# Remote-controlled spider crane, 1 t

**Who needs it and why**
- Hire firms that serve glaziers and steel erectors. Their customers lift glass, beams and machines inside buildings and in yards that no lorry crane reaches.
- Crews change daily, so the crane must guard itself against misuse and be repairable with common tools.

**What it is**
- A small crane that drives on tracks, stands on folding legs to lift, and is worked by radio.

**Lifting, legs fully spread**
- 1,000 kg at 1.3 m from the slewing axis, 400 kg at 3 m, 175 kg at 4.7 m.
- Hook at least 5 m above the ground.
- Works all round the machine.
- Passes a static test at 125% of rated load.

**Getting there**
- Travelling size at most 2.6 m long, 0.7 m wide and 1.65 m high.
- Mass at most 1,400 kg.
- Climbs a 15° ramp.
- Is tied down on a lorry with 20 kN straps.

**Standing**
- At most 3.8 × 3.5 m over the feet.
- In cramped places the legs may stand closer, for a lower load.

**Power and control**
- Indoors: no exhaust. The site gives 380 V, three phases, through a 16 A five-pole plug to IEC 60309.
- Outdoors: a full shift with no supply.
- If the radio fails, the crew can finish the lift at the machine.
- Overload, a lifting foot or a hook run too high must stop the dangerous movements and leave the safe ones free.

**Environment**
- Rain, mud and building dust; stored outdoors.

**Business**
- 200 a year.
- Middle price: cost matters, but a crane off hire costs the customer more.
- Processes and suppliers are open.

# The design

**What the doorway leaves for a one-tonne crane**

The brief asks for two machines: one 0.7 m wide that drives, and one wide enough not to tip. I begin with the narrow one. Two bought rubber tracks, 150 mm wide on a 450 mm gauge, come to 600 mm. Everything above keeps to that width, including the winch drive, which ends 292 mm from the centreline.

The long loads set the wide machine. Each leg reaches 1,735 mm from its swing pin to its foot and stands 35° from the cross direction. The foot pins then form a rectangle of 3,282 × 2,990 mm. The slewing axis lies 560 mm behind its middle, so the boom can fold forward over the power unit. The price is that only 935 mm remain between that axis and the rear line of feet, and this is where the crane tips first.

I set the load chart there: 1,000 kg to 1.5 m (800 kg on the full boom), 700 at 2 m, 450 at 3 m, 300 at 4 m and 200 at 5.2 m. I estimate tipping at 265 kg at full reach in the worst direction, so the chart uses about 75% of it.

**Reach from a short boom**

Three boom sections would do on paper. For 4.7 m they need strokes of about 1,360 mm, and the closed boom grows by some 200 mm. The crane would then travel at 2.58 m, with hardly 20 mm left. Four sections with three strokes of 1,150 mm travel at 2.38 m and reach 5.2 m, for one more set of chains and pads. I take four.

The sections are 156, 138, 120 and 102 mm wide, folded from 4 mm S355 with a 6 mm lid. Their undersides slope 20° to a shallow keel, so that greased acetal pads on the two slopes centre the next section. The chart puts up to about 13 kN m of load into the base section at the luff lug, with the boom long and steep. On roughly 210 cm³ that is about 60 MPa, so overall bending doesn't set the wall. The mouths carry concentrated pad loads, and there a 6 mm collar backs the shell.

One cylinder for each stage would need hoses that travel inside the boom. Instead, one 70 mm cylinder pushes the second section, leaf chains draw out the other two, and wire ropes pull them back. At 180 bar it gives 3,848 mm² × 18 MPa = 69 kN; I estimate the need at 60. The tip travels three times as far as the cylinder, so its chain sees about 60 / 3 = 20 kN against 67 kN breaking load.

**Luffing: sized for the chart**

A 100 mm cylinder gives 141 kN at 180 bar. Its lever is shortest with the boom level, 205 mm, which makes 29 kN m. The chart asks about 18. To hold a full tonne at full reach would take 1,014 kg × 9.81 × 5.39 m = 54 kN m and a bore near 136 mm, but the crane would long have tipped. The limiter therefore has to know the load. It reads luff pressure, boom angle and boom length.

The winch lifts on two falls of 8 mm rope. On the third drum layer it needs 1,014 × 9.81 / 2 × 0.0785 m = 390 N m, and the drive gives 480. The 45 kN rope has a factor of 9. The sheaves of head and hook block both have a pitch diameter of 18 × 8 = 144 mm. With 14 times the rope's the block would be smaller, but the rope would wear there first, and a worn rope can drop the load. So the block is 164 mm wide, and the rope's dead end sits far enough back to match, which costs about 20 mm of hook height under a steep boom.

For slewing, 1,000 kg at 1.5 m with the crane leaning 5° asks 1,000 × 9.81 × 1.5 × sin 5° = 1.3 kN m. The reducer's 400 N m through 17 and 88 teeth gives 2.07 before losses, which leaves room for the boom's own weight. A rotary union with a slip ring carries oil and signals, so nobody counts turns.

**Legs that put their load into a thin frame**

I reckon with 12 kN on the worst foot. Its lever to the lift pin is 1.42 m, so the leg cylinder must hold 17 kN m. On a 216 mm lever that is 79 kN, or 20.6 MPa in a 70 mm bore rated for 25. The 125% test hangs at most 250 kg more; even if this foot took all of it, the pressure would be 24.8 MPa, just within the rating. The pump alone gives 14.9 kN m, ample to raise the crane: half its weight on one foot asks 6.2 kN × 1.42 m = 8.8. The check valves hold the rest. Knee, swing and slide are set by hand with pins. Hydraulics there would add twelve drives for movements made once per job.

The inner leg is a 90 × 50 × 5 tube. At the shin's mouth it bends under 12 kN × cos 49° × 0.41 m = 3.2 kN m, about 140 MPa with its stop slot counted.

There it presses up on the shin with 12 kN × cos 49° × 607 / 197 = 24 kN. A plain 4 mm mouth would bed in by about 1 mm, once, so a bar 40 mm long and 15 mm thick is welded across it. Between the shin's sides, 56 mm apart, the bar bends under 12.1 kN × (28 − 7.5) mm = 249 N m. On 1,500 mm³ that is 166 MPa, and at most 200 in the 125% test, well under the yield of 355.

At the swing pin the same foot makes 12 × 1.73 = 21 kN m. The frame takes it as a couple between two 12 mm plates 150 mm apart, 139 kN in each. That calls for strong webs between them, and those across the frame are pierced by round holes, not by wide windows.

**Two sources of oil**

A battery for a shift outdoors, with 2.6 kW of oil for a third of eight hours, needs some 8 kWh after losses. That doesn't suit a middle price, and it must be charged overnight. I fit a 270 cc petrol engine and a 3 kW mains motor, each with its own gear pump and check valve. The motor's 6 cm³ × 1,430 rpm = 8.6 l/min at 180 bar is 2.6 kW of oil, about what 3 kW drives after losses. It draws 6.5 A from the 16 A plug.

The valve banks have hand levers as well as coils, which covers a dead radio. The stop button and the radio's stop contact drop two relays in series that feed every coil.

**Making and servicing 200 a year**

Castings would need patterns for dozens of shapes at this volume. Frame, column, legs and boom are welded from laser-cut plate, folded plate and sawn tube, in S355, but the frame's floor and deck are S460. Bores that must line up are drilled or reamed after welding, and the slewing ring's seats are faced then. Most pins are turned from tempered 42CrMo4 and zinc plated. The pinion is hobbed and hardened. Cylinders, drives, slewing ring, valves and tracks are bought.

The frame is fitted with its swing brackets, slew drive and power unit, then goes onto the undercarriage. Tank, electrics and covers follow, then column and winch. The boom is nested from the tip outward and pinned on, and the legs come last. Hoses run under the covers and through the frame, and those to the legs leave through clips on the deck. The sensor cable to the boom head needs about 5.4 m, so its reel pays out 6. The track is tensioned with a spanner through two windows, and a hatch gives access to the engine's oil.

**Check against the brief**

- Travelling size: met, about 2.38 × 0.60 × 1.46 m.
- Mass: met on paper. The budget is 1,200 kg; the parts add up to about 1,270, to be weighed.
- Over the feet: met, 3.46 × 3.16 m.
- Loads: the chart covers all three, with 1,000 kg to 1.5 m, 450 at 3 m and 200 at 5.2 m. Tipping is to be tested.
- Hook height: met, about 5.7 m. All-round work: met.
- Ramp: pull met. At 1,270 kg it needs 4.4 kN with 10% rolling drag; the tracks give 2 × 450 / 0.115 = 7.8. Balance isn't shown: the tracks bear only from 250 mm ahead of the middle to 425 mm behind it. Where the centre of mass falls on the ramp, uphill and downhill, must be worked out, then tested.
- Lashing: to be tested. A straight pull of 20 kN makes about 44 MPa beside an eye's hole, but a slanting one also bends the eye and the web behind it.
- Indoor and outdoor power, and hand control: met. Running time on one filling of petrol is to be tested.
- Cut-outs: provided, to be tested. Knee and slide holes aren't sensed; only the four foot loads reveal a narrow stance there.
- Closer legs: missed. In the middle swing hole the limiter allows a third of the chart. In the last swing hole a third can still be too much, and a narrower knee or slide hole doesn't lower the chart; there the foot loads must stop the crane in time, which is to be tested. Sensors must also tell the controller each leg's swing, knee and slide hole, and it must block lifting in every stance without a proven chart; that costs more leads and inputs. Still to be worked out are the sensors for the pinned holes, leads that follow a folding leg, and a chart for each stance.
- 125% test: to be tested. I estimate 276 MPa at the root of a frame ear at rated load, and so at most 332 in the test. S355 yields at 355, which is a factor of only 1.3 at rated load, where 1.5 is usual. Floor and deck are therefore S460, for 460 / 276 = 1.67. As this rests on my estimate, the strain at an ear must be measured. A stronger steel doesn't make the welds last longer, so the ears are to be tested over many lifts too. The test allows no lasting dent, also not at the shin's mouth under its bar. At full reach it hangs 250 kg, close to the 265 I estimate for tipping, so the centre of mass must be measured first.
- Weather: seals and sealed bearings are fitted; to be tested.
- Repair with common tools: not shown. Bolts and screws take ordinary spanners and hexagon keys; changing pads and pressed-in bushes is to be tried.
- Price: not costed; bought parts and welding must be priced for 200 a year before release.

The model below still lacks the stance sensors. No crane may be released before they are in.

design.py (build123d, millimetres) builds the pieces and their assembly, and ends with product, the parts list, where each made piece names the folder of its shop programs. Part 1 of 6:

FILE: design.py
"""Spider crane, 1 t: rubber tracks, four folding legs, slewing column, four-section boom, petrol and mains power, radio control."""
import math

from build123d import *


# ---- Undercarriage: (y, z) seen from the side
GAUGE, TRACK_W, TRACK_LINKS, TRACK_PITCH = 450, 150, 35, 72  # rubber track 150 x 72 x 35
SOLE_Z, TREAD_H, BELT_T, GUIDE_H = 235, 14, 18, 15
RUN_Z = SOLE_Z + TREAD_H + BELT_T
SPROCKET, SPROCKET_R, SPROCKET_TEETH, WHEEL_T = (-480, 410), 105, 10, 20
HUB_D, HUB_PCD, HUB_BOLTS, TRAVEL_D, TRAVEL_PCD = 140, 158, 6, 110, 140
IDLER_R, ROLLER_R = 100, 45
IDLER = (425, RUN_Z + IDLER_R)
ROLLERS = [(y, RUN_Z + ROLLER_R) for y in (-250, -60, 185)]
BEAM_IN, BEAM_T, BEAM_TOP, BEAM_LOW, BEAM_FRONT = 114, 8, 450, 305, -340
AXLE_D, IDLER_HUB_D, IDLER_HUB_L, ROLLER_L, WAIST_D, WAIST_L = 25, 50, 95, 113, 52, 60
TENSION_Y, YOKE_L, YOKE_IN, YOKE_H = 240, 115, 96, 50
SEAL_D, SEAL_W = 32, 4
TENSION_COVER, TENSION_COVER_AT, TENSION_SCREWS = (164, 104, 3), (240, 380), 144
SPANNER_WAYS, SPANNER_WAY_H = [(180, 236), (264, 300)], 90  # to the bolt's head and to its lock nut
CROSS_Y, CROSS_TUBE, CROSS_WALL = (-230, 150), 100, 6
RISER_X, RISER_W, RISER_T, RISER_Y = 75, 65, 8, (-330, 250)
RISER_BOLT_X, RISER_BOLT_Y = 115, (-160, -40, 80)

# ---- Main frame
FLOOR_Z, DECK_Z, FRAME_T, WEB_T = 610, 760, 12, 10
FLOOR_TOP, DECK_TOP = FLOOR_Z + FRAME_T, DECK_Z + FRAME_T
WEB_H = DECK_Z - FLOOR_TOP
FRAME_X, TUB_X, TUB_Y, NECK_X, NECK_Y = 235, 223, 420, 135, 670
WEB_WAY_D, WEB_WAY_PITCH = 70, 170  # two round ways in each web across the frame
HOSE_WAY = (256, 116, 15, (0, -490))  # width, length, corner and middle
FLOOR_WAYS = [(120, 120, 15, (0, -150)), (120, 100, 15, (0, 220))]  # hoses and drain; cooling air and the engine's oil drain
LASHING_Y, LASHING_Z = (-300, 300), 680
SWING_X, SWING_Y, SPREAD, SWING_PIN_D = 220, 500, 35, 45
EAR_BOSS_D, EAR_BOSS_T, SWING_HEAD_D, INDEX_SLEEVE_L = 80, 6, 60, 40
SWING_GRIP = DECK_TOP - FLOOR_Z + 2 * EAR_BOSS_T
INDEX_R, INDEX_D, INDEX_ANGLES = 70, 20, (SPREAD, 62, 90)
STOP_BAR_D, SWING_STOP_H, SWING_STOP_X, KNEE_STOP_X = 20, 18, 42, -52
PIN_PLAY, RUN_PLAY, END_PLAY, SLIP = 0.2, 0.05, 0.5, 0.03
PIN_FLOAT = 0.8  # under a pin's head and under its washer: the washer seats on the pin, also where the fork's plates are rolled thick
TIGHT_IN_STEEL, TIGHT_IN_ACETAL = 0.012, 0.09
FRONT_CLIP, REAR_CLIP, HOSE_CLIP_D, HOSE_CLIP_H, HOSE_CLIP_SCREW, HOSE_CLIP_T = (150, -470), (222, 400), 28, 17, 23, 2
MAINS_WAY, MAINS_WAY_D, EARTH_AT, MOTOR_HOLE, MOTOR_SINK = (30, -950), 50, (-75, -945), 10.5, 22.6
EARTH_HOLE, EARTH_B, EARTH_T, EARTH_L, EARTH_TUBE, EARTH_INNER, EARTH_BARREL = 6.4, 10, 1.7, 23, 5.5, 3.8, 8  # tube lug 6 mm2 for M6
LASHING_LOOP, HANDLE = (10, 50, 115, 18), (8, 100, 42, 14)  # rod, width, height, bend radius

# ---- Legs: (out from the swing pin, up) in the leg's plane
LIFT, RAM_BASE, ARM_ANGLE, SHIN_ANGLE = (310, 675), (230, 877), 25, -49
BRACKET_IN, BRACKET_T, BRACKET_LOW, BRACKET_TOP, TIE_X = 72, 12, 627, 755, 200
SENSOR_Z, SENSOR_GAP, SENSOR_L, FLAG_R, FLAG_FACE = 700, 3, 62, 64, 16
ARM_H, ARM_W, ARM_WALL, ARM_DROP, ARM_ROOT, ARM_MITRE = 90, 70, 5, 8, -55, 35
RAM_EYE, KNEE, BUFFER_X = (644, 103), (703, -124), 85  # from the lift pin, along and across the arm
KNEE_T, KNEE_SLOPE, KNEE_CAP_OFF, LEG_PIN_D, LIFT_BOSS_D, KNEE_BOSS_D = 10, 49, 61, 25, 44, 36
SHIN_H, SHIN_W, SHIN_WALL, SHIN_RISE, SHIN_ENDS, SHIN_MITRE = 100, 60, 4, 22, (-30, 685), 30
LOCK, KNEE_FOLD, SLIDE_PIN_X, SLIDE_PITCH, HANDLE_X = (95, 30), 106, 590, 125, 450  # from the knee pin, along the shin
INNER_H, INNER_W, INNER_WALL, INNER_ENDS, TOE_X, TOE_T = 90, 50, 5, (488, 1062), 1095, 6
OUT_STOP_X, OUT_STOP_D, OUT_PAD_T, OUT_SLOT_W = 660, 10, 6, 12
SHIN_BAR = (40, 15)  # length along the shin, and thickness
STRUT_OFF, STRUT_ARM_X, STRUT_SHIN_X, STRUT_BODY, STRUT_FREE, STRUT_STROKE = 28, 600, 555, 340, 630, 250
FOOT_L, FOOT_W, FOOT_T, FOOT_ROCK = 150, 110, 10, [-37.5, 119.5]
FORK_IN, FORK_T, SMALL_PIN_D = 22, 8, 16  # feet and tail rollers share one pin
CLIP_D, CLIP_W, CLIP_Z = 12, 1.4, -FORK_IN - 2 * FORK_T - END_PLAY  # groove for a clip DIN 6799
WASHER_D, WASHER_T = 48, 5
HEAD_H, LOAD_HEAD_H, HEAD_FLAT, PIN_STOP = 6, 8, 2, (12, 24)  # the flat stands this far outside the shank

# ---- Cylinders: bore, rod, tube, closed length, stroke, from the gland to the closed rod's pin
LEG_RAM = (70, 35, 80, 440, 225, 45)
LUFF_RAM = (100, 56, 114, 885, 350, 110)
LUFF_PORT_Y, LUFF_PORT_Z, LUFF_PAD_Z = (23, 45), -87, -61  # the valve lies beside the barrel, under the sweep of the rope
TELE_BORE, TELE_ROD, TELE_TUBE, TELE_STROKE, TELE_BOLTS = 70, 40, 80, 1150, 80

# ---- Slew drive
SLEW_Y, MODULE, RING_TEETH, PINION_TEETH, BACKLASH = 560, 4, 88, 17, 0.3
PINION_Y = SLEW_Y - MODULE * (RING_TEETH + PINION_TEETH) / 2
SEAT_D, SEAT_BORE, SEAT_T, RING_BORE, RING_H, RING_BOLTS, INNER_PCD, OUTER_PCD = 270, 150, 14, 196, 60, 12, 228, 310
RACE_D, SEAT_STOCK, BASE_STOCK, SEAT_HOLD, BASE_HOLD = 268, 20, 25, 170, 150  # the plates before facing, and the circles of the screws that hold them for it
RING_Z = DECK_TOP + SEAT_T
PINION_Z, PINION_W, REDUCER_BOLTS, SPIGOT_D = RING_Z + 10, 42, 92, 80
SHAFT_D, KEY_W, KEY_TOP, KEY_CORNER = 30, 8, 18.3, 0.5  # keyway DIN 6885; the pinion's has rounder corners
PINION_GUARD, PINION_GUARD_Y, PINION_GUARD_SCREWS = (66, 81, 26), (303, 388, 434), [(-81, 335), (81, 335)]  # half width, height and foot; back, front and toe
UNION_PCD, UNION_SCREWS = 114, (76, 140)

# ---- Column: (ahead of the slew axis, up)
BASE_Z, BASE_T, BASE_D = RING_Z + RING_H, 22, 350
BASE_TOP = BASE_Z + BASE_T
CHEEK_IN, CHEEK_T, WALL_X, WALL_H, WALL_T = 190, 12, 100, 213, 8
CHEEK_OUT = CHEEK_IN / 2 + CHEEK_T
PIVOT, LUFF_BASE, WINCH = (-175, 1335), (53, 1162), (-87, 1195)
BOOM_PIN_D, BOSS_D, BOSS_T, BOSS_SPIGOT, CAP_T, CAP_PCD, CAP_BOLTS = 40, 150, 12, 70, 6, 120, 6
CAP_LOCK = (10, 0)
DRUM_D, DRUM_WALL, DRUM_W, DRUM_FLANGE_D, DRUM_L, WINCH_PCD, ROPE_D = 121, 8, 132, 198, 180, 116, 8
ROPE_LAYER, ROPE_END_Z, KEYHOLE_Z, FERRULE_D = 7, 52, 30, 16
WRAP_AT, WRAP_SCREWS, WRAP_ROLLER_D = (ROPE_END_Z - 3.5 * ROPE_D, 170), 20, 18  # across and up the rear wall
ROPE_R = (DRUM_D + ROPE_D) / 2 + 2 * ROPE_LAYER  # the third layer

# ---- Boom: (along it from the foot pin, up); one value for each section, base first
LUFF_ANGLE, LUFF_MAX, BOOM_T, LID_T, BOOM_BEND, KEEL_ANGLE = 28, 75, 4, 6, 8, 20
HALF, TOP, KEEL = (78, 69, 60, 51), (297, 275, 253, 231), (32, 45, 58, 71)
TAIL, MOUTH = (-80, 30, 140, 250), (1670, 1770, 1885, 1985)
COLLAR_L, COLLAR_T = 85, 6
BULKHEAD_T = (4, 15, 10, 10)
PUCK_X, PUCK_SPIGOT, PUCK_SIDE_H, PUCK_KEEL, GUIDE_DROPS = 60, 16, 122, 25, (55, 95)
PAD_L, PAD_W, PAD_T, PAD_KEEL, PAD_SCREWS, INSERT_D = 150, (60, 50, 41), 8, 12.5, (-20, -64), 7  # the screws from the mouth
PAD_KEY_X, PAD_KEY_D, PAD_KEY_L, PAD_KEY_FLANGE, PAD_KEY_T = sum(PAD_SCREWS) / 2, 25, 16.5, 58, 4
TOP_PAD_L, TOP_PAD_W, TOP_PAD_T, TOP_PAD_SCREWS, TOP_PAD_SINK = 120, 30, 15, [(20, 0), (100, 0)], 16
CHAIN_R, CHAIN_H, CHAIN_W, LANE_W = 38, 12, 28, 34  # leaf chain LH0866 on rollers of five pitches, ISO 4347
CHAIN_LANES = ((-LANE_W, LANE_W), (0,))  # two chains draw the third section, one the tip
MOUTH_ROLLER, ROLLER_PIN_D, EAR_TOP, EAR_HEEL, EAR_NOSE = (35, 24), 30, 56, -LID_T, 100  # from the lid's front edge
MOUTH_ANCHORS, ANCHOR_T, ANCHOR_H, ANCHOR_HEAD = [(74, 50), (-32, 50)], 20, 32, (58, 82)  # 30 mm of take-up
CHAIN_BLOCK_X, CHAIN_BLOCK_L, RETURN_D, GUIDE_R = 140, 70, 6, 28
TAIL_ROLLER, TAIL_ANCHOR = (-32, 25), (-72, 40)  # from the bulkhead's keel
TELE_PIN, TELE_PIN_D = (-45, 175), 25
PLATE_T, FOOT_TUBE_D, LUFF_EYE, LUFF_EYE_W, GUIDE = 10, 60, (1105, -40), 80, (1180, -3)
BOOM_OUT = HALF[0] + PLATE_T
HEAD_T, SHEAVE, SHEAVE_R, SHEAVE_W, SHEAVE_PIN_D, DEAD_END = 8, (1940, -85), 72, 34, 20, (1835, -130)
SHEAVE_RIM, SHEAVE_SEAT, SHEAVE_SEAT_W = 8, 52, 15  # bearings 6304
KEEPER_GAP, KEEPER_D, KEEPER_ANGLES = 2.5, 12, (70, -12)
HEAD_OUT = HALF[3] + HEAD_T
LUG_BOSS_L, SPACER_L = BOOM_OUT - LUFF_EYE_W / 2 - 1, HALF[3] - SHEAVE_W / 2 - PIN_PLAY
SWITCH_PIVOT, SWITCH_NECK, SWITCH_EYE = (1897, -130), 20, (0, -136, -27)  # the eye of its lever, from the pivot
DIAL, DIAL_R, TICK_L, DIAL_SCREWS, LIFT_EYE = (315, 265), 140, 12, [(9, -128), (-126, 3)], (800, 335)
REEL, REEL_PITCH = (560, 170), 210
REEL_PAYOUT = 6000  # reaches the head with all three sections out, with turns to spare
CABLE_POST, POST_D, POST_L, POST_HEAD, POST_TURNS, POST_LAY = (1935, 40), 24, 44, (36, 4), 3, 5  # the reel's cable is made fast to it

# ---- Hook block: (across, up) from its sheave
BLOCK_Z, BLOCK_R, BLOCK_W, BLOCK_TOP, BLOCK_SEAT, GUARD_ANGLES = 1655, 72, 164, 100, -150, (-130, -50)
FALLS, GUARD_D, GUARD_WALL, HOOK_SEAT_T, SOCKET_L = 2, 16, 2.5, 25, 170
BLOCK_TIES_R = BLOCK_R + SHEAVE_RIM + KEEPER_GAP + GUARD_D / 2
WEIGHT_Z, WEIGHT_T, WEIGHT_L, WEIGHT_ENDS = 1780, 20, 94, (17, 32)
HOOK_NUT_Z, CASTLE_SLOT, HOOK_PIN_Z, HOOK_PIN_D = HOOK_SEAT_T + 10, (16, 22), 54, 4

# ---- Covers and what they hide
SHEET, CAB_X, CAB_FRONT, CAB_BACK, CAB_TOP = 2, 160, -991, -680, 1075
CAB_Y, CAB_L = (CAB_FRONT + CAB_BACK) / 2, CAB_BACK - CAB_FRONT
PANEL_SCREWS = [(x, z) for x in (-143, 143) for z in (660, 850, 1025)]
CLINCH_D = 6.4  # seat of a self-clinching nut M5
SIDE_SCREWS, SIDE_SCREW_Z = (-120, 120), (FLOOR_Z + FRAME_T / 2, 1055)
PANEL_TIES, SIDE_TIES = [(-118, 1015), (20, 1015), (118, 1015), (-118, 890), (20, 915)], [(-135, 690), (135, 765)]  # screws of the mounts for cable ties
SIDE_TAB, SIDE_TAB_AT = (40, 28, 4), (-971, 634)
HOOD_X, HOOD_FLARE, HOOD_TOP, HOOD_FALL, HOOD_BACK, HOOD_LOW = 237, (-630, -410), 1165, 4, 300, 735
HOOD_ROUND, NOTCH_Z, HOOD_SCREW_Y, EXHAUST = 70, 905, (-350, -50, 250), (-46, 1063)
VENT_Z, VENT_PITCH, VENT_W = 840, 13, 4
HATCH, HATCH_AT, HATCH_LAP, HATCH_PITCH = (580, 230), (-70, 965), 18, 500
DUCT_X, DUCT_Y, DUCT_TOP, INTAKE_Z, OUTLET_AT = (-205, 45), 243, 930, 872, (140, 425)  # the last from the hood's ridge
PANEL_HOLE, THROTTLE, KEY, BUTTONS = 22, (-35, 945), (90, 885), [(40, 890), (105, 840)]  # 22 mm panel holes, IEC 60947-5-1
SELECTORS, LEVER_SLOT = [(65, 845), (2, 880)], (150, 50)
PANEL_DEPTH, PANEL_STUD, LEVEL_AT = 36, 14, (-110, -730)
STOP, BEACON, AERIAL = (95, -895), (-83, 45), (-56, 115)  # the last two from the hood's ridge
LEG_VALVE, CRANE_VALVE, LEVER_X, LEVER_H = (0, -808, 900), (0, -520, 873), (-54, -18, 18, 54), 285
VALVE_BOLTS, INLET_SECTION, PORT_Y, PORT_Z = [(-122, 0), (86, 0)], -90, 23, (30, 75)
BANK_UNIONS, COIL_SOCKET = [(-44, 116), (4, 116), (PORT_Y, PORT_Z[1])], (-112, -91, 52)  # on the inlet section: tank out, pressure, tank in
TRAVEL_VALVE, MANIFOLD, MANIFOLD_BOLTS, MANIFOLD_ROW = (170, -120), (70, 160, 98), 178, 18
MANIFOLD_PORTS = {"leg feed": -60, "crane feed": -30, "travel return": 0, "motor pressure": 30, "engine pressure": 60}
TRACK_PORT_Y, TRACK_PORT_Z = (-55, -5), (40, 70)
STAND_X, STAND_Y, STAND_T, STAND_BOLTS = (-138, 102), -62, 6, [(-120, -90), (84, -90)]
INLET_AT, INLET_PITCH, INLET_NOSE = (125, -650), 90, [(12, 0, -45), (57, 0, -105), (69, 0, -121)]
BOARD_L, BOARD_W, BOARD_T, BOARD_AT, BOARD_HOLES = 190, 110, 1.6, (-18, -63), [(x, y) for x in (-90, 24, 90) for y in (-50, 50)]
CASE_X, CASE_Y, CASE_H, CASE_T, CASE_BOSS, CASE_EARS = 101, (-69, 61), 56, 3, 8, 216
CASE_SCREWS = [(x, y) for x in (-104, 104) for y in (-62, 54)]
PLUGS = {"crane valve": (-52, 44), "travel valve": (0, 44), "leg valve": (54, 44), "supply": (84, -22), "stop": (86, 0), "fan": (-87, 4), "beacon": (-87, -14),
         "engine": (-79, -46), "slip ring": (-63, -46), "leg 2": (-47, -46), "leg 4": (-32, -46), "leg 3": (-17, -46), "leg 1": (-2, -46), "receiver": (13, -46),
         "radio switch": (34, -46), "button 1": (46, -46), "mode switch": (59, -46), "button 2": (73, -46), "starter": (73, -34)}
SUPPLY_PEG, SUPPLY_PEG_D = (5.3, -5.6), 1.8  # keys the supply's socket, Molex Mega-Fit 76829
ENTRIES = {"crane valve": ("crane valve", 0, 36, 8), "travel valve": ("travel valve", 0, 36, 8), "leg valve": ("leg valve", 0, 36, 8), "key": ("supply", -2, 29, 6), "earth": ("supply", 2, 21, 4),
           "stop": ("stop", 0, 38, 4), "fan": ("fan", 0, 36, 4), "starter": ("starter", 0, 36, 4), "slip ring": ("slip ring", 0, 22, 6),
           **{name: (name, 0, 22, 4) for name in ("beacon", "engine", "receiver", "radio switch", "button 1", "mode switch", "button 2")},
           **{f"{name} {k}": (f"leg {k}", aside, 22, 4) for k in range(1, 5) for name, aside in (("spread", -3), ("load", 3))}}  # each lead's plug, how far beside and over it it runs, and its diameter
RECEIVER_AT, CONTACTOR_AT, CHARGER_AT, EAR_PITCH = (-45, -220), (25, -228), (-40, -100), 100
BATTERY, BATTERY_AT, STRAP_PITCH, STRAP_W, POSTS = (197, 129, 203), (-26, -747), 232, 30, [(-70, 45), (70, 45)]  # JIS B20 case
SADDLE_DROP = 20
COOLER_AT, COOLER_PITCH = (133, -836), 250
TANK, TANK_Y, TANK_T, THIN_T, TANK_BOLTS = (340, 175, 400), -312, 3, 4, (384, 130)  # 22 litres, filled with 19
TANK_UNITS, TANK_UNIT_PITCH = (-110, 0, 110), 90  # filler, suction strainer and return filter
DRAIN_AT, DRAIN_D, DRAIN_BOSS = (-120, -56), 16, (32, 15)  # M16 x 1.5
ENGINE_AT, ENGINE_SHAFT_Z, MOUNT_H, MOUNT_STUD, FUEL_CAP = (-55, -15), 133, 30, 28, (-10, 135)
ENGINE_FEET = [(x, y) for x in (-100, 110) for y in (45, 150)]
MOTOR_Y, MOTOR_H, MOTOR_FEET = -588, 100, [(x, y) for x in (-80, 80) for y in (-63, -203)]  # IEC 100L B34
BELL_L, BELL_PCD, BELL_SPIGOT, BELL_SPIGOT_L, PUMP_PITCH = 105, 130, 110, 3.5, 106  # B14 flange and SAE A pump pad

CUT = Mode.SUBTRACT


def turned(point, angle, about=(0, 0)):
    """A point of a link's plane, with the link turned by angle and set down at about."""
    c, s = math.cos(math.radians(angle)), math.sin(math.radians(angle))
    return (about[0] + point[0] * c - point[1] * s, about[1] + point[0] * s + point[1] * c)


def heading(a, b):
    return math.degrees(math.atan2(b[1] - a[1], b[0] - a[0]))


def tan(angle):
    return math.tan(math.radians(angle))


def circle_of(d, count, start=0, about=(0, 0)):
    return [turned((d / 2, 0), start + 360 * k / count, about) for k in range(count)]


def grid_of(w, h, about=(0, 0)):
    return [(about[0] + i * w / 2, about[1] + j * h / 2) for i in (-1, 1) for j in (-1, 1)]


# ---- Places that follow from the sizes
KNEE_AT, RAM_EYE_AT = turned(KNEE, ARM_ANGLE, LIFT), turned(RAM_EYE, ARM_ANGLE, LIFT)
ARM_UNDER, SHIN_UNDER = -ARM_DROP - ARM_H / 2, SHIN_RISE - SHIN_H / 2
STRUT_TOP = turned((STRUT_ARM_X, ARM_UNDER - STRUT_OFF), ARM_ANGLE, LIFT)
STRUT_END = turned((STRUT_SHIN_X, SHIN_UNDER - STRUT_OFF), SHIN_ANGLE, KNEE_AT)
STRUT_L = math.dist(STRUT_TOP, STRUT_END)
TOE_AT = turned((TOE_X, SHIN_RISE), SHIN_ANGLE, KNEE_AT)
LUFF_EYE_AT, SHEAVE_AT = turned(LUFF_EYE, LUFF_ANGLE, PIVOT), turned(SHEAVE, LUFF_ANGLE, PIVOT)
HOOK_X = SHEAVE_AT[0] + SHEAVE_R - BLOCK_R
DEAD_END_AT, SWITCH_AT = turned(DEAD_END, LUFF_ANGLE, PIVOT), turned(SWITCH_PIVOT, LUFF_ANGLE, PIVOT)
BLOCK_TIES = [turned((BLOCK_TIES_R, 0), angle) for angle in GUARD_ANGLES]
FALL_X = HOOK_X - BLOCK_R + (DEAD_END_AT[0] - HOOK_X + BLOCK_R) * (WEIGHT_Z + WEIGHT_T / 2 - BLOCK_Z) / (DEAD_END_AT[1] - SOCKET_L - BLOCK_Z)  # the standing fall, in the overwind weight
WEIGHT_HANG = (SWITCH_AT[0] - FALL_X, -HEAD_OUT - SWITCH_EYE[2])
FLAG_TIP = turned((-FLAG_R, 0), SPREAD, (SWING_X, SWING_Y))
SENSOR_AT, NECK_MIDDLE = (FLAG_TIP[0] - SENSOR_GAP, FLAG_TIP[1] + FLAG_FACE / 2), (NECK_Y + TUB_Y + WEB_T) / 2
OUT_SLOT = [OUT_STOP_X + (OUT_SLOT_W - OUT_STOP_D - PIN_PLAY) / 2 + run for run in (0, 3 * SLIDE_PITCH)]
HATCH_SCREWS = grid_of(HATCH_PITCH, HATCH[1] + HATCH_LAP, HATCH_AT)
CORNERS = [(1, -1), (-1, -1), (1, 1), (-1, 1)]
HOSE_CLIPS = [((i * FRONT_CLIP[0], FRONT_CLIP[1]), 90) if j < 0 else ((i * REAR_CLIP[0], REAR_CLIP[1]), 90 + 90 * i) for i, j in CORNERS]


# ======== Drawing aids
def rim(corners):
    """A closed wire through corners (x, y); a third number rounds the corner, or chamfers it if it is negative."""
    spots, stations = [Vector(*c[:2]) for c in corners], []
    for k, corner in enumerate(corners):
        here, size = spots[k], corner[2] if len(corner) > 2 else 0
        back, on = (spots[k - 1] - here).normalized(), (spots[(k + 1) % len(spots)] - here).normalized()
        half = math.radians(back.get_angle(on)) / 2
        leg = size / math.tan(half) if size > 0 else -size
        crown = here + (back + on).normalized() * (size / math.sin(half) - size) if size > 0 else None
        stations.append((here + back * leg, crown, here + on * leg))
    edges = []
    for (start, crown, end), following in zip(stations, stations[1:] + stations[:1]):
        if crown is not None:
            edges.append(Edge.make_three_point_arc(start, crown, end))
        elif (end - start).length > 1e-6:
            edges.append(Edge.make_line(start, end))
        if (following[0] - end).length > 1e-6:
            edges.append(Edge.make_line(end, following[0]))
    return Wire(edges)


def outline(*corners, mode=Mode.ADD):
    area = sum(a[0] * b[1] - a[1] * b[0] for a, b in zip(corners, corners[1:] + corners[:1]))
    add(Face(rim(corners if area > 0 else corners[::-1])), mode=mode)


def symmetric(*corners):
    """The corners of a right half, then those of the left one."""
    return [*corners, *[(-c[0], *c[1:]) for c in corners[::-1] if c[0]]]


def strip(t, radius, *corners):
    """The section of bent sheet: corners lie on one face, the metal to their left; a third number is that bend's own inner radius."""
    near, far = [], []
    for k, corner in enumerate(corners):
        before = heading(corners[k - 1], corner) if k else heading(corner, corners[1])
        after = heading(corner, corners[k + 1]) if k + 1 < len(corners) else before
        bend, r = (after - before + 180) % 360 - 180, corner[2] if len(corner) > 2 else radius
        radii = (0, 0) if not bend else (r + t, r) if bend > 0 else (r, r + t)
        near.append((*corner[:2], radii[0]))
        far.append((*turned((0, t / math.cos(math.radians(bend / 2))), before + bend / 2, corner), radii[1]))
    outline(*near, *far[::-1])


def holes(d, *places):
    with Locations(*places):
        Circle(d / 2, mode=CUT)


def window(w, h, r, *places):
    with Locations(*places):
        RectangleRounded(w, h, r, mode=CUT)


def block(xs, ys, zs, r=0, along=Axis.Z, mode=Mode.ADD):
    """A box between the limits given, its edges along one axis rounded."""
    box = Solid.make_box(xs[1] - xs[0], ys[1] - ys[0], zs[1] - zs[0], Plane((xs[0], ys[0], zs[0])))
    add(box.fillet(r, box.edges().filter_by(along)) if r else box, mode=mode)


def rod(d, start, end, mode=Mode.ADD):
    way = Vector(end) - Vector(start)
    add(Solid.make_cylinder(d / 2, way.length, Plane(start, z_dir=way)), mode=mode)


def boss(d, z0, z1, *places, mode=Mode.ADD):
    add([Solid.make_cylinder(d / 2, z1 - z0, Plane((*p, z0))) for p in places or [(0, 0)]], mode=mode)


def bore(d, z0, z1, *places):
    boss(d, z0, z1, *places, mode=CUT)


def sunk(d, top, z, *places):
    """Holes with a 90 degree countersink on the face at z."""
    bore(d, 0, z, *places)
    add([Solid.make_cone(d / 2, top / 2, (top - d) / 2, Plane((*p, z - (top - d) / 2))) for p in places], mode=CUT)


def ring_section(inside, outside, z0, z1, edge=0.5):
    outline((inside / 2, z0, -edge), (outside / 2, z0, -edge), (outside / 2, z1, -edge), (inside / 2, z1, -edge))


def hollow_section(h, w, wall):
    RectangleRounded(h, w, 2 * wall)
    RectangleRounded(h - 2 * wall, w - 2 * wall, wall, mode=CUT)


def gear_outline(teeth):
    """Involute teeth of 20 degrees, the first on +x."""
    pitch = MODULE * teeth / 2
    base, root, tip = pitch * math.cos(math.radians(20)), pitch - 1.25 * MODULE, pitch + MODULE
    involute = lambda r: math.tan(math.acos(base / r)) - math.acos(base / r)
    half = lambda r: math.degrees((math.pi * MODULE / 2 - BACKLASH) / (2 * pitch) + involute(pitch) - involute(max(r, base)))
    start, foot = max(base, root), half(root) + (3 if root < base else 0)
    radii, edges = [start + (tip - start) * (k / 4) ** 2 for k in range(5)], []
    for k in range(teeth):
        middle, step = 360 * k / teeth, 360 / teeth
        spot = lambda r, angle: Vector(turned((r, 0), middle + angle))
        for side in (-1, 1):
            edges.append(Edge.make_spline([spot(r, side * half(r)) for r in radii]))
            if root < base:  # the hob leaves a round root
                edges.append(Edge.make_spline([spot(root, side * foot), spot(root + 0.15 * MODULE, side * (half(base) + 1)), spot(root + 0.45 * MODULE, side * (half(base) + 0.1)), spot(base, side * half(base))]))
        edges.append(Edge.make_three_point_arc(spot(tip, -half(tip)), spot(tip, 0), spot(tip, half(tip))))
        edges.append(Edge.make_three_point_arc(spot(root, foot), spot(root, step / 2), spot(root, step - foot)))
    add(Face(Wire.combine(edges, tol=1e-6)[0]))


def keyway(z0, z1, corner=0):
    block((0, KEY_TOP), (-KEY_W / 2, KEY_W / 2), (z0, z1), corner, mode=CUT)


def key(z0, z1):
    block((0, KEY_TOP - KEY_CORNER), (-KEY_W / 2, KEY_W / 2), (z0, z1))


# ======== Undercarriage
def track_plate_outline(*front):
    lobes = [c for y, z in ROLLERS[::-1] for c in ((y + 50, BEAM_LOW, 15), (y + 22, z - 27, 20), (y - 22, z - 27, 20), (y - 50, BEAM_LOW, 15))]
    y = IDLER[0]
    outline(*front, (y + 15, BEAM_TOP, 20), (y + 60, 400, 15), (y + 60, 335, 15), (y + 30, BEAM_LOW, 15), *lobes)
    holes(13, *ROLLERS)
    with Locations(IDLER):
        SlotOverall(53, 13, mode=CUT)  # the idler's travel


def make_outer_track_plate():
    with BuildPart() as plate:
        with BuildSketch():
            track_plate_outline((BEAM_FRONT, BEAM_LOW, 8), (BEAM_FRONT, BEAM_TOP, 8))
            for low, high in SPANNER_WAYS:
                window(high - low, SPANNER_WAY_H, 10, ((low + high) / 2, TENSION_COVER_AT[1]))
            holes(6, *circle_of(TENSION_SCREWS, 2, 0, TENSION_COVER_AT))  # M6
        extrude(amount=BEAM_T)
    return plate.part


def make_tension_cover():
    with BuildPart() as cover:
        with BuildSketch():
            RectangleRounded(*TENSION_COVER[:2], 12)
            holes(6.6, *circle_of(TENSION_SCREWS, 2))
        extrude(amount=TENSION_COVER[2])
    return cover.part


def make_inner_track_plate():
    y, z = SPROCKET
    with BuildPart() as plate:
        with BuildSketch():
            track_plate_outline((BEAM_FRONT, BEAM_LOW, 50), (y - 88, z - 80, 80), (y - 88, z + 88, 80), (y + 60, z + 88, 50), (BEAM_FRONT, BEAM_TOP, 50))
            holes(TRAVEL_D + 1, SPROCKET)
            holes(11, *circle_of(TRAVEL_PCD, HUB_BOLTS, about=SPROCKET))
        extrude(amount=BEAM_T)
    return plate.part


def make_track_lid():
    with BuildPart() as lid:
        with BuildSketch():
            Rectangle(BEAM_IN, IDLER[0] - IDLER_R - 20 - BEAM_FRONT, align=(Align.CENTER, Align.MIN))
        extrude(amount=BEAM_T)
    return lid.part


def make_tension_plate():
    with BuildPart() as plate:
        with BuildSketch():
            outline(*symmetric((BEAM_IN / 2, -37), (BEAM_IN / 2, BEAM_TOP - BEAM_T - IDLER[1])))
            holes(16, (0, 0))  # M16
        extrude(amount=WHEEL_T)
    return plate.part


def make_cross_tube():
    with BuildPart() as tube:
        with BuildSketch(Plane.YZ):
            hollow_section(CROSS_TUBE, CROSS_TUBE, CROSS_WALL)
        extrude(amount=(GAUGE - BEAM_IN) / 2 - BEAM_T, both=True)
    return tube.part


def make_riser():  # channel between the cross tubes and the floor
    high, middle = FLOOR_Z - BEAM_TOP, sum(RISER_Y) / 2
    with BuildPart() as riser:
        with BuildSketch(Plane.XZ):
            Rectangle(RISER_W, high, align=(Align.MIN, Align.CENTER))
            with Locations((RISER_T, 0)):
                Rectangle(RISER_W, high - 2 * RISER_T, align=(Align.MIN, Align.CENTER), mode=CUT)
        extrude(amount=RISER_Y[1] - middle, both=True)
        bore(17.5, 0, high, *[(RISER_BOLT_X - RISER_X, y - middle) for y in RISER_BOLT_Y])
    return riser.part


def wheel_bore(end):
    """Seats for two bushes 25 x 28 and their seals, from the upper end down."""
    step = end - SEAL_W - END_PLAY
    return [(SEAL_D / 2, end, -0.5), (SEAL_D / 2, step), (14, step, -1), (14, -step, -1), (SEAL_D / 2, -step), (SEAL_D / 2, -end, -0.5)]


def make_track_roller():
    end, waist = ROLLER_L / 2, WAIST_L / 2
    with BuildPart() as roller:
        with BuildSketch(Plane.XZ):  # the waist clears the track's guide lugs
            outline((ROLLER_R, -end, -2), (ROLLER_R, -waist), (WAIST_D / 2, -waist), (WAIST_D / 2, waist), (ROLLER_R, waist), (ROLLER_R, end, -2), *wheel_bore(end))
        revolve(axis=Axis.Z)
    return roller.part


def make_track_axle():
    with BuildPart() as axle:
        Cylinder((AXLE_D - RUN_PLAY) / 2, BEAM_IN)
        chamfer(axle.edges().filter_by(GeomType.CIRCLE), 1)
        bore(12, BEAM_IN / 2 - 24, BEAM_IN / 2)  # M12
        bore(12, -BEAM_IN / 2, 24 - BEAM_IN / 2)
    return axle.part


def make_idler_disc():
    with BuildPart() as disc:
        with BuildSketch():
            Circle(IDLER_R)
            holes(IDLER_HUB_D, (0, 0))
            holes(32, *circle_of(122, 5))
        extrude(amount=WHEEL_T)
    return disc.part


def make_idler_hub():
    r, end = (IDLER_HUB_D - PIN_PLAY) / 2, IDLER_HUB_L / 2
    with BuildPart() as hub:
        with BuildSketch(Plane.XZ):
            outline((r, -end, -1), (r, end, -1), *wheel_bore(end))
        revolve(axis=Axis.Z)
    return hub.part


def make_yoke_arm():
    with BuildPart() as arm:
        with BuildSketch():
            outline((-YOKE_L, -YOKE_H / 2), (28, -YOKE_H / 2, 20), (28, YOKE_H / 2, 20), (-YOKE_L, YOKE_H / 2))
            holes(AXLE_D + 0.5, (0, 0))
        extrude(amount=BEAM_T)
    return arm.part


def make_yoke_bar():
    with BuildPart() as bar:
        with BuildSketch():
            Rectangle(YOKE_IN + 2 * BEAM_T, YOKE_H)
        extrude(amount=15)
    return bar.part


def make_sprocket():
    with BuildPart() as sprocket:
        with BuildSketch():
            Circle(SPROCKET_R)
            with PolarLocations(SPROCKET_R, SPROCKET_TEETH):
                outline((-5, -16), (19, -6, 4), (19, 6, 4), (-5, 16))
            holes(HUB_D + 0.5, (0, 0))
            holes(9, *circle_of(HUB_PCD, HUB_BOLTS))
        extrude(amount=WHEEL_T)
    return sprocket.part


# ======== Main frame
def frame_outline(front_x, front_y, back_y):
    """Floor and deck: an ear with a swing hole at each corner."""
    ear = [(FRAME_X, TUB_Y - 5), (SWING_X + 80, SWING_Y - 45, 30), (SWING_X + 80, SWING_Y + 72, 35), (SWING_X + 30, SWING_Y + 98, 35)]
    outline(*symmetric((front_x, front_y), (front_x, -SWING_Y - 98, 12), *[(c[0], -c[1], *c[2:]) for c in ear[::-1]], *ear, (150, SWING_Y + 98, 12), (150, back_y, 40)))
    holes(SWING_PIN_D, *grid_of(2 * SWING_X, 2 * SWING_Y))


def make_floor():
    with BuildPart() as floor:
        with BuildSketch():
            frame_outline(CAB_X - SHEET, CAB_FRONT, 725)
            window(128, 124, 12, (0, PINION_Y))  # slew reducer
            window(*HOSE_WAY)  # hoses to the pump and the travel motors
            for opening in FLOOR_WAYS:
                window(*opening)
            holes(DRAIN_BOSS[0] + 12, (DRAIN_AT[0], TANK_Y + DRAIN_AT[1]))  # the tank's drain
            holes(MAINS_WAY_D, MAINS_WAY)  # mains cables
            holes(84, (0, SLEW_Y))  # the union's ports
            holes(17.5, *[(i * RISER_BOLT_X, y) for i in (-1, 1) for y in RISER_BOLT_Y])
            holes(11, *[(ENGINE_AT[0] + x, ENGINE_AT[1] + y) for x, y in ENGINE_FEET])
            holes(8, *circle_of(UNION_PCD, 4, 45, (0, SLEW_Y)), *grid_of(*TANK_BOLTS, (0, TANK_Y)), *[(x, LEG_VALVE[1] + y) for x, y in STAND_BOLTS])  # M8
            holes(6, *floor_screws(), *inlet_screws(), *circle_of(MANIFOLD_BOLTS, 2, 90, TRAVEL_VALVE), EARTH_AT)  # M6
        extrude(amount=FRAME_T)
        sunk(MOTOR_HOLE, MOTOR_SINK, FRAME_T, *[(x, MOTOR_Y + y) for x, y in MOTOR_FEET])  # the battery stands over two of them
        for side, y in [(side, CAB_Y + y) for side in (-1, 1) for y in SIDE_SCREWS]:
            rod(5, (side * CAB_X, y, FRAME_T / 2), (side * (CAB_X - 14), y, FRAME_T / 2), CUT)  # M5
    return floor.part


def floor_screws():
    return [(BATTERY_AT[0] + i * STRAP_PITCH / 2, BATTERY_AT[1]) for i in (-1, 1)] + [(COOLER_AT[0], COOLER_AT[1] + i * COOLER_PITCH / 2) for i in (-1, 1)]


def inlet_screws():
    return circle_of(INLET_PITCH, 2, 90, INLET_AT)


def make_deck():
    index = [turned((INDEX_R, 0), angle, (SWING_X, SWING_Y)) for angle in INDEX_ANGLES]
    with BuildPart() as deck:
        with BuildSketch():
            frame_outline(150, CAB_BACK, 740)
            holes(INDEX_D, *[(i * x, j * y) for i, j in CORNERS for x, y in index])
            window(2 * TUB_X - 20, 685, 15, (0, -62))  # engine and tank
            window(*HOSE_WAY)  # hoses
            holes(26, *[(x, MOTOR_Y + y) for x, y in MOTOR_FEET[::2]])  # a key reaches the motor's screws
            holes(SEAT_BORE, (0, SLEW_Y))
            holes(12, *circle_of(INNER_PCD, RING_BOLTS, 0, (0, SLEW_Y)))  # M12, tapped through together with the ring's seat
            holes(6.6, *circle_of(SEAT_HOLD, 4, 45, (0, SLEW_Y)))
            holes(SPIGOT_D + 0.5, (0, PINION_Y))
            holes(11, *grid_of(REDUCER_BOLTS, REDUCER_BOLTS, (0, PINION_Y)))
            holes(8, *[(x, CRANE_VALVE[1] + y) for x, y in STAND_BOLTS])  # M8
            holes(6, *PINION_GUARD_SCREWS, *[turned((HOSE_CLIP_SCREW, 0), angle, spot) for spot, angle in HOSE_CLIPS])  # M6
        extrude(amount=FRAME_T)
        for side, y in [(side, y) for side in (-1, 1) for y in HOOD_SCREW_Y]:
            rod(5, (side * HOOD_X, y, FRAME_T / 2), (side * (HOOD_X - 14), y, FRAME_T / 2), CUT)  # M5
    return deck.part


def frame_web(length, ways=False, notch=0, sensor=None):
    with BuildPart() as web:
        with BuildSketch():
            Rectangle(length, WEB_H)
            if ways:
                holes(WEB_WAY_D, *circle_of(WEB_WAY_PITCH, 2))  # for the sensors' leads; the plate between them carries the shear from deck to floor
            if notch:
                window(notch, notch, 4, (0, WEB_H / 2))  # room for the tap under a screw of the slew ring
            if sensor:
                holes(12, sensor)  # M12 x 1
        extrude(amount=WEB_T)
    return web.part


def make_side_web():
    return frame_web(2 * TUB_Y)


def make_cross_web():
    return frame_web(2 * (TUB_X + WEB_T), ways=True)


def make_neck_web():
    return frame_web(NECK_Y - TUB_Y - WEB_T, sensor=(SENSOR_AT[1] - NECK_MIDDLE, SENSOR_Z - FLOOR_TOP - WEB_H / 2))


def make_end_web():
    return frame_web(2 * (NECK_X + WEB_T), ways=True, notch=24)


def bent_loop(d, width, height, radius):
    with BuildPart() as loop:
        with BuildLine():
            FilletPolyline((-width / 2, 0), (-width / 2, height), (width / 2, height), (width / 2, 0), radius=radius)
        with BuildSketch(Plane.XZ):
            with Locations((-width / 2, 0)):
                Circle(d / 2)
        sweep()
    return loop.part


def make_lashing_loop():
    return bent_loop(*LASHING_LOOP)


def make_lashing_eye():  # takes a strap of 20 kN on the lorry
    with BuildPart() as eye:
        with BuildSketch():
            outline((0, -45), (58, -22, 20), (58, 22, 20), (0, 45))
            holes(30, (28, 0))
        extrude(amount=FRAME_T)
    return eye.part


def stop_bar(length, d=STOP_BAR_D):
    with BuildPart() as bar:
        with BuildSketch():
            Circle(d / 2)
        extrude(amount=length)
    return bar.part


def make_swing_stop():  # ends a bracket's swing at its first and last index hole
    return stop_bar(SWING_STOP_H)


def flat_ring(inside, outside, thickness):
    with BuildPart() as ring:
        with BuildSketch():
            Circle(outside / 2)
            holes(inside, (0, 0))
        extrude(amount=thickness)
    return ring.part


def make_ear_boss():
    return flat_ring(SWING_PIN_D, EAR_BOSS_D, EAR_BOSS_T)


def make_ring_seat():  # faced on the welded frame
    with BuildPart() as seat:
        with BuildSketch():
            Circle(SEAT_D / 2)
            holes(12, *circle_of(INNER_PCD, RING_BOLTS))  # M12
        extrude(amount=SEAT_T)
        boss(RING_BORE - PIN_PLAY, 0, SEAT_STOCK)  # centres the ring
        bore(SEAT_BORE, 0, SEAT_STOCK)
        bore(6.6, 0, SEAT_STOCK, *circle_of(SEAT_HOLD, 4, 45))
    return seat.part


# ======== Pins
def headed_pin(d, grip, head, flat=0, height=HEAD_H):
    """z = 0 is the face of its fork, under the head, whose flat is on +x; the far end is tapped M10 for the washer's bolt."""
    r, end, top = d / 2, -grip - PIN_FLOAT, PIN_FLOAT + height
    with BuildPart() as pin:
        with BuildSketch(Plane.XZ):
            outline((0, end), (r, end, -1), (r, PIN_FLOAT), (head / 2, PIN_FLOAT), (head / 2, top, -1), (0, top))
        revolve(axis=Axis.Z)
        bore(10, end, end + 20)
        if flat:
            block((flat, head), (-head, head), (0, top), mode=CUT)
    return pin.part


def make_pin_stop():  # lies against the flat of a pin's head, so that the pin stands and only the bushes turn
    with BuildPart() as stop:
        with BuildSketch():
            Rectangle(*PIN_STOP, align=(Align.MIN, Align.CENTER))
        extrude(amount=HEAD_H)
    return stop.part


def make_swing_pin():
    return headed_pin(SWING_PIN_D - PIN_PLAY, SWING_GRIP, SWING_HEAD_D)


def make_bracket_pin():
    return headed_pin(LEG_PIN_D - RUN_PLAY, BRACKET_IN + 2 * BRACKET_T, 38, LEG_PIN_D / 2 + HEAD_FLAT)


def make_knee_pin():
    return headed_pin(LEG_PIN_D - RUN_PLAY, ARM_W + 2 * KNEE_T, 38, LEG_PIN_D / 2 + HEAD_FLAT)


def make_luff_pin():
    return headed_pin(BOOM_PIN_D - PIN_PLAY, 2 * BOOM_OUT, 54, BOOM_PIN_D / 2 + HEAD_FLAT)


def make_boom_cross_pin():
    return headed_pin(TELE_PIN_D - PIN_PLAY, 2 * BOOM_OUT, 34)


def make_sheave_pin():
    return headed_pin(SHEAVE_PIN_D - SLIP, 2 * HEAD_OUT, 32)


def make_roller_pin():
    return headed_pin(ROLLER_PIN_D - RUN_PLAY, 2 * HEAD_OUT, 38)


def make_end_washer():
    return flat_ring(11, WASHER_D, WASHER_T)


def make_swing_washer():
    return flat_ring(11, SWING_HEAD_D, WASHER_T)


def make_fork_pin():
    r, far = (SMALL_PIN_D - PIN_PLAY) / 2, CLIP_Z - CLIP_W
    with BuildPart() as pin:
        with BuildSketch(Plane.XZ):
            outline((0, far - 4), (r, far - 4, -1), (r, far), (CLIP_D / 2, far), (CLIP_D / 2, CLIP_Z), (r, CLIP_Z), (r, 0), (11, 0), (11, 4, -1), (0, 4))
        revolve(axis=Axis.Z)
    return pin.part


def make_column_pin():  # shut in between two caps; a bolt off its centre keeps it from turning
    end = CHEEK_OUT + BOSS_T - END_PLAY
    with BuildPart() as pin:
        Cylinder((BOOM_PIN_D - PIN_PLAY) / 2, 2 * end)
        chamfer(pin.edges().filter_by(GeomType.CIRCLE), 2)
        bore(10, end - 20, end, CAP_LOCK)  # M10
    return pin.part


def sleeve(inside, outside, length, bevel=0.5):
    with BuildPart() as tube:
        with BuildSketch(Plane.XZ):
            outline((inside / 2, -length / 2, -0.5), (outside / 2, -length / 2, -bevel), (outside / 2, length / 2, -bevel), (inside / 2, length / 2, -0.5))
        revolve(axis=Axis.Z)
    return tube.part


# ======== Legs
def make_swing_hub():
    return sleeve(50, BRACKET_IN, WEB_H - 1)  # seats for bushes 45 x 50


def make_index_sleeve():  # keeps the index pin from tilting
    return sleeve(INDEX_D, 32, INDEX_SLEEVE_L)


def make_bracket_cheek():
    with BuildPart() as cheek:
        with BuildSketch():
            top = RAM_BASE[1] + 35
            outline((-10, BRACKET_LOW), (LIFT[0] + 58, BRACKET_LOW, 35), (RAM_BASE[0] + 29, top, 32), (RAM_BASE[0] - 30, top, 32), (180, BRACKET_TOP, 80), (-10, BRACKET_TOP))
            holes(LEG_PIN_D, LIFT, RAM_BASE)
        extrude(amount=BRACKET_T)
    return cheek.part


def make_bracket_web():
    with BuildPart() as web:
        with BuildSketch():
            outline((22, -BRACKET_IN / 2), (TIE_X, -BRACKET_IN / 2), (TIE_X, BRACKET_IN / 2), (22, BRACKET_IN / 2))
            holes(BRACKET_IN + PIN_PLAY, (0, 0))
            holes(INDEX_D, (INDEX_R, 0))
        extrude(amount=BRACKET_T)
    return web.part


def make_bracket_tie():
    with BuildPart() as tie:
        with BuildSketch():
            outline(*symmetric((BRACKET_IN / 2, BRACKET_LOW), (BRACKET_IN / 2, RAM_BASE[1] - 45)))
        extrude(amount=BRACKET_T)
    return tie.part


def arm_end():
    """Where the arm's axis meets the knee cap."""
    slope = KNEE_SLOPE - ARM_ANGLE
    return KNEE[0] + KNEE_CAP_OFF / math.cos(math.radians(slope)) + (KNEE[1] + ARM_DROP) * tan(slope)

def make_arm():
    with BuildPart() as arm:
        with BuildSketch(Plane.YZ.offset(ARM_ROOT - ARM_H)):
            hollow_section(ARM_H, ARM_W, ARM_WALL)
        extrude(amount=arm_end() + 3 * ARM_H)
        split(bisect_by=Plane((ARM_ROOT, 0, 0), z_dir=turned((1, 0), ARM_MITRE)))
        split(bisect_by=Plane((arm_end(), 0, 0), z_dir=turned((-1, 0), KNEE_SLOPE - ARM_ANGLE)))
        bore(LIFT_BOSS_D, -ARM_W, ARM_W, (0, ARM_DROP))
        rod(8, (BUFFER_X, 0, 0), (BUFFER_X, -ARM_H, 0), CUT)  # M8
    return arm.part


def make_lift_boss():  # seats for bushes 25 x 28; its bevels take welds that are dressed flush
    return sleeve(28, LIFT_BOSS_D - PIN_PLAY, BRACKET_IN - 1, 3)


def make_sensor_flag():  # on the back of the swing hub: one of its two faces looks at the leg sensor only when the leg is fully spread
    x, y = turned((FLAG_FACE, 0), 90 - SPREAD, (-FLAG_R, 0))
    with BuildPart() as flag:
        with BuildSketch():
            outline((-FLAG_R, 0), (x, -y), (0, -y), (0, y), (x, y))
            holes(BRACKET_IN + PIN_PLAY, (0, 0))
        extrude(amount=FRAME_T)
    return flag.part


def make_knee_plate():
    with BuildPart() as plate:
        with BuildSketch():
            outline((-198, 268, 32), (140, -30, 45), (55, -140, 70), (-95, -135, 80), (-150, -5, 100))
            holes(LEG_PIN_D, (0, 0), (RAM_EYE_AT[0] - KNEE_AT[0], RAM_EYE_AT[1] - KNEE_AT[1]))
            holes(LEG_PIN_D, *[turned(LOCK, SHIN_ANGLE - fold) for fold in (0, 30, KNEE_FOLD)])  # wide, narrow, stowed
            holes(15, (STRUT_TOP[0] - KNEE_AT[0], STRUT_TOP[1] - KNEE_AT[1]))  # for the strut's screw
        extrude(amount=KNEE_T)
    return plate.part


def make_knee_cap():
    with BuildPart() as cap:
        with BuildSketch():
            Rectangle(165, ARM_W, align=(Align.MIN, Align.CENTER))
        extrude(amount=6)
    return cap.part


def make_knee_stop():  # the shin's heel meets it where the lock holes line up
    return stop_bar(ARM_W)


def make_strut_lug():
    with BuildPart() as lug:
        with BuildSketch():
            outline((-20, 0), (-7, -STRUT_OFF - 10, 8), (9, -STRUT_OFF - 10, 8), (60, 0))
            holes(6, (0, -STRUT_OFF))  # M6
        extrude(amount=FORK_T)
    return lug.part


def make_shin():
    with BuildPart() as shin:
        with BuildSketch(Plane.YZ.offset(SHIN_ENDS[1])):
            hollow_section(SHIN_H, SHIN_W, SHIN_WALL)
        extrude(amount=SHIN_ENDS[0] - SHIN_ENDS[1] - SHIN_H)
        split(bisect_by=Plane((SHIN_ENDS[0], 0, 0), z_dir=turned((1, 0), -SHIN_MITRE)))
        bore(KNEE_BOSS_D, -SHIN_W, SHIN_W, (0, -SHIN_RISE), (LOCK[0], LOCK[1] - SHIN_RISE))
        bore(INDEX_D, -SHIN_W, SHIN_W, (SLIDE_PIN_X, 0))
        rod(OUT_STOP_D, (OUT_STOP_X, 0, 0), (OUT_STOP_X, -SHIN_H, 0), CUT)  # M10
    return shin.part


def make_stop_pad():  # tapped together with the shin for the bolt that ends the inner leg's way out
    return flat_ring(OUT_STOP_D, 30, OUT_PAD_T)


def make_shin_bar():  # backs the mouth's upper wall, where the inner leg bears
    with BuildPart() as bar:
        with BuildSketch():
            Rectangle(SHIN_BAR[0], SHIN_W)
        extrude(amount=SHIN_BAR[1])
    return bar.part


def make_shin_doubler():
    edge = SHIN_H / 2
    with BuildPart() as plate:
        with BuildSketch():
            outline((-45, -edge, 3), (200, -edge), (340, -15, 12), (340, 15, 12), (200, edge), (2, edge, 3), (-45, -30))
            holes(KNEE_BOSS_D, (0, -SHIN_RISE), (LOCK[0], LOCK[1] - SHIN_RISE))
        extrude(amount=SHIN_WALL)
    return plate.part


def make_knee_boss():  # its bevels take welds that are dressed flush
    return sleeve(LEG_PIN_D, KNEE_BOSS_D - PIN_PLAY, ARM_W - 1, 3)


def make_handle():
    return bent_loop(*HANDLE)


def make_inner_leg():
    with BuildPart() as leg:
        with BuildSketch(Plane.YZ.offset(INNER_ENDS[0])):
            hollow_section(INNER_H, INNER_W, INNER_WALL)
        extrude(amount=INNER_ENDS[1] - INNER_ENDS[0])
        bore(INDEX_D, -INNER_W, INNER_W, *[(SLIDE_PIN_X + k * SLIDE_PITCH, 0) for k in range(4)])
        with BuildSketch(Plane.XZ):  # the stop bolt meets this slot's end where the last hole lines up
            SlotCenterPoint((sum(OUT_SLOT) / 2, 0), (OUT_SLOT[1], 0), OUT_SLOT_W)
        extrude(amount=INNER_H, mode=CUT)
    return leg.part


def make_toe_plate():
    with BuildPart() as plate:
        with BuildSketch():
            RectangleRounded(INNER_H - 4, INNER_W - 4, 8)
        extrude(amount=TOE_T)
    return plate.part


def make_toe_lug():
    root = INNER_ENDS[1] + TOE_T - TOE_X
    with BuildPart() as lug:
        with BuildSketch():
            outline((root, -36), (25, -18, 18), (25, 18, 18), (root, 36))
            holes(SMALL_PIN_D, (0, 0))
        extrude(amount=WHEEL_T)
    return lug.part


def make_foot_plate():
    with BuildPart() as plate:
        with BuildSketch():
            RectangleRounded(FOOT_L, FOOT_W, 10)
        extrude(amount=FOOT_T)
    return plate.part


def make_foot_lug():
    with BuildPart() as lug:
        with BuildSketch():
            outline(*symmetric((34, FOOT_T - TOE_AT[1]), (15, 21, 19)))
            holes(SMALL_PIN_D, (0, 0))
        extrude(amount=FORK_T)
    return lug.part


# ======== Slew drive, column and winch
def make_pinion():
    with BuildPart() as pinion:
        with BuildSketch():
            gear_outline(PINION_TEETH)
            holes(SHAFT_D, (0, 0))
        extrude(amount=PINION_W)
        chamfer(pinion.edges().filter_by(GeomType.CIRCLE).filter_by(lambda e: e.radius < SHAFT_D / 2 + 1), 0.5)
        keyway(0, PINION_W, KEY_CORNER)  # rounded against cracks in the quench
    return pinion.part


def make_pinion_guard():  # keeps fingers out of the mesh; its toes reach under the gear ring
    (x, top, foot), (back, front, toe) = PINION_GUARD, PINION_GUARD_Y
    root = back + 3 * SHEET
    with BuildPart() as guard:
        with BuildSketch(Plane.XZ.offset(-toe)):
            strip(SHEET, SHEET, (-x - foot, 0), (-x, 0), (-x, top), (x, top), (x, 0), (x + foot, 0))
        extrude(amount=toe - root)
        with BuildSketch(Plane.YZ):
            strip(SHEET, SHEET, (root, top + SHEET), (back, top + SHEET), (back, 8))
        extrude(amount=x - 2 * SHEET, both=True)
        block((-x - foot, x + foot), (front, toe), (PINION_Z - DECK_TOP - 4, top + SHEET), mode=CUT)
        bore(BASE_D + 12, top, top + SHEET, (0, SLEW_Y))
        bore(6.6, 0, SHEET, *PINION_GUARD_SCREWS)
    return guard.part


def make_column_base():  # upside down; faced on the welded column
    with BuildPart() as base:
        with BuildSketch():
            Circle(BASE_D / 2)
            holes(13.5, *circle_of(OUTER_PCD, RING_BOLTS))
        extrude(amount=BASE_T)
        boss(RACE_D - PIN_PLAY / 2, 0, BASE_STOCK)  # centres it in the gear ring
        bore(110, 0, BASE_STOCK)
        bore(6, 0, BASE_STOCK, *circle_of(UNION_SCREWS[1], 2))  # M6
        bore(6.6, 0, BASE_STOCK, *circle_of(BASE_HOLD, 4, 45))
    return base.part


def make_column_cheek():
    with BuildPart() as cheek:
        with BuildSketch():
            outline((135, BASE_TOP), (160, 1275, 90), (-35, 1290, 60), (-125, 1455, 90), (-295, 1425, 95), (-285, 1275, 80), (-205, 1150, 100), (-135, BASE_TOP))
            holes(BOSS_SPIGOT, PIVOT, LUFF_BASE)
            holes(SPIGOT_D + 0.5, WINCH)
            holes(10, *circle_of(WINCH_PCD, 4, 45, WINCH))  # M10
        extrude(amount=CHEEK_T)
    return cheek.part


def make_column_wall():
    with BuildPart() as wall:
        with BuildSketch():
            Rectangle(CHEEK_IN, WALL_H, align=(Align.CENTER, Align.MIN))
            window(120, 70, 25, (0, 60))  # way for hoses
            holes(5, *circle_of(WRAP_SCREWS, 2, 0, WRAP_AT))  # M5
        extrude(amount=WALL_T)
    return wall.part
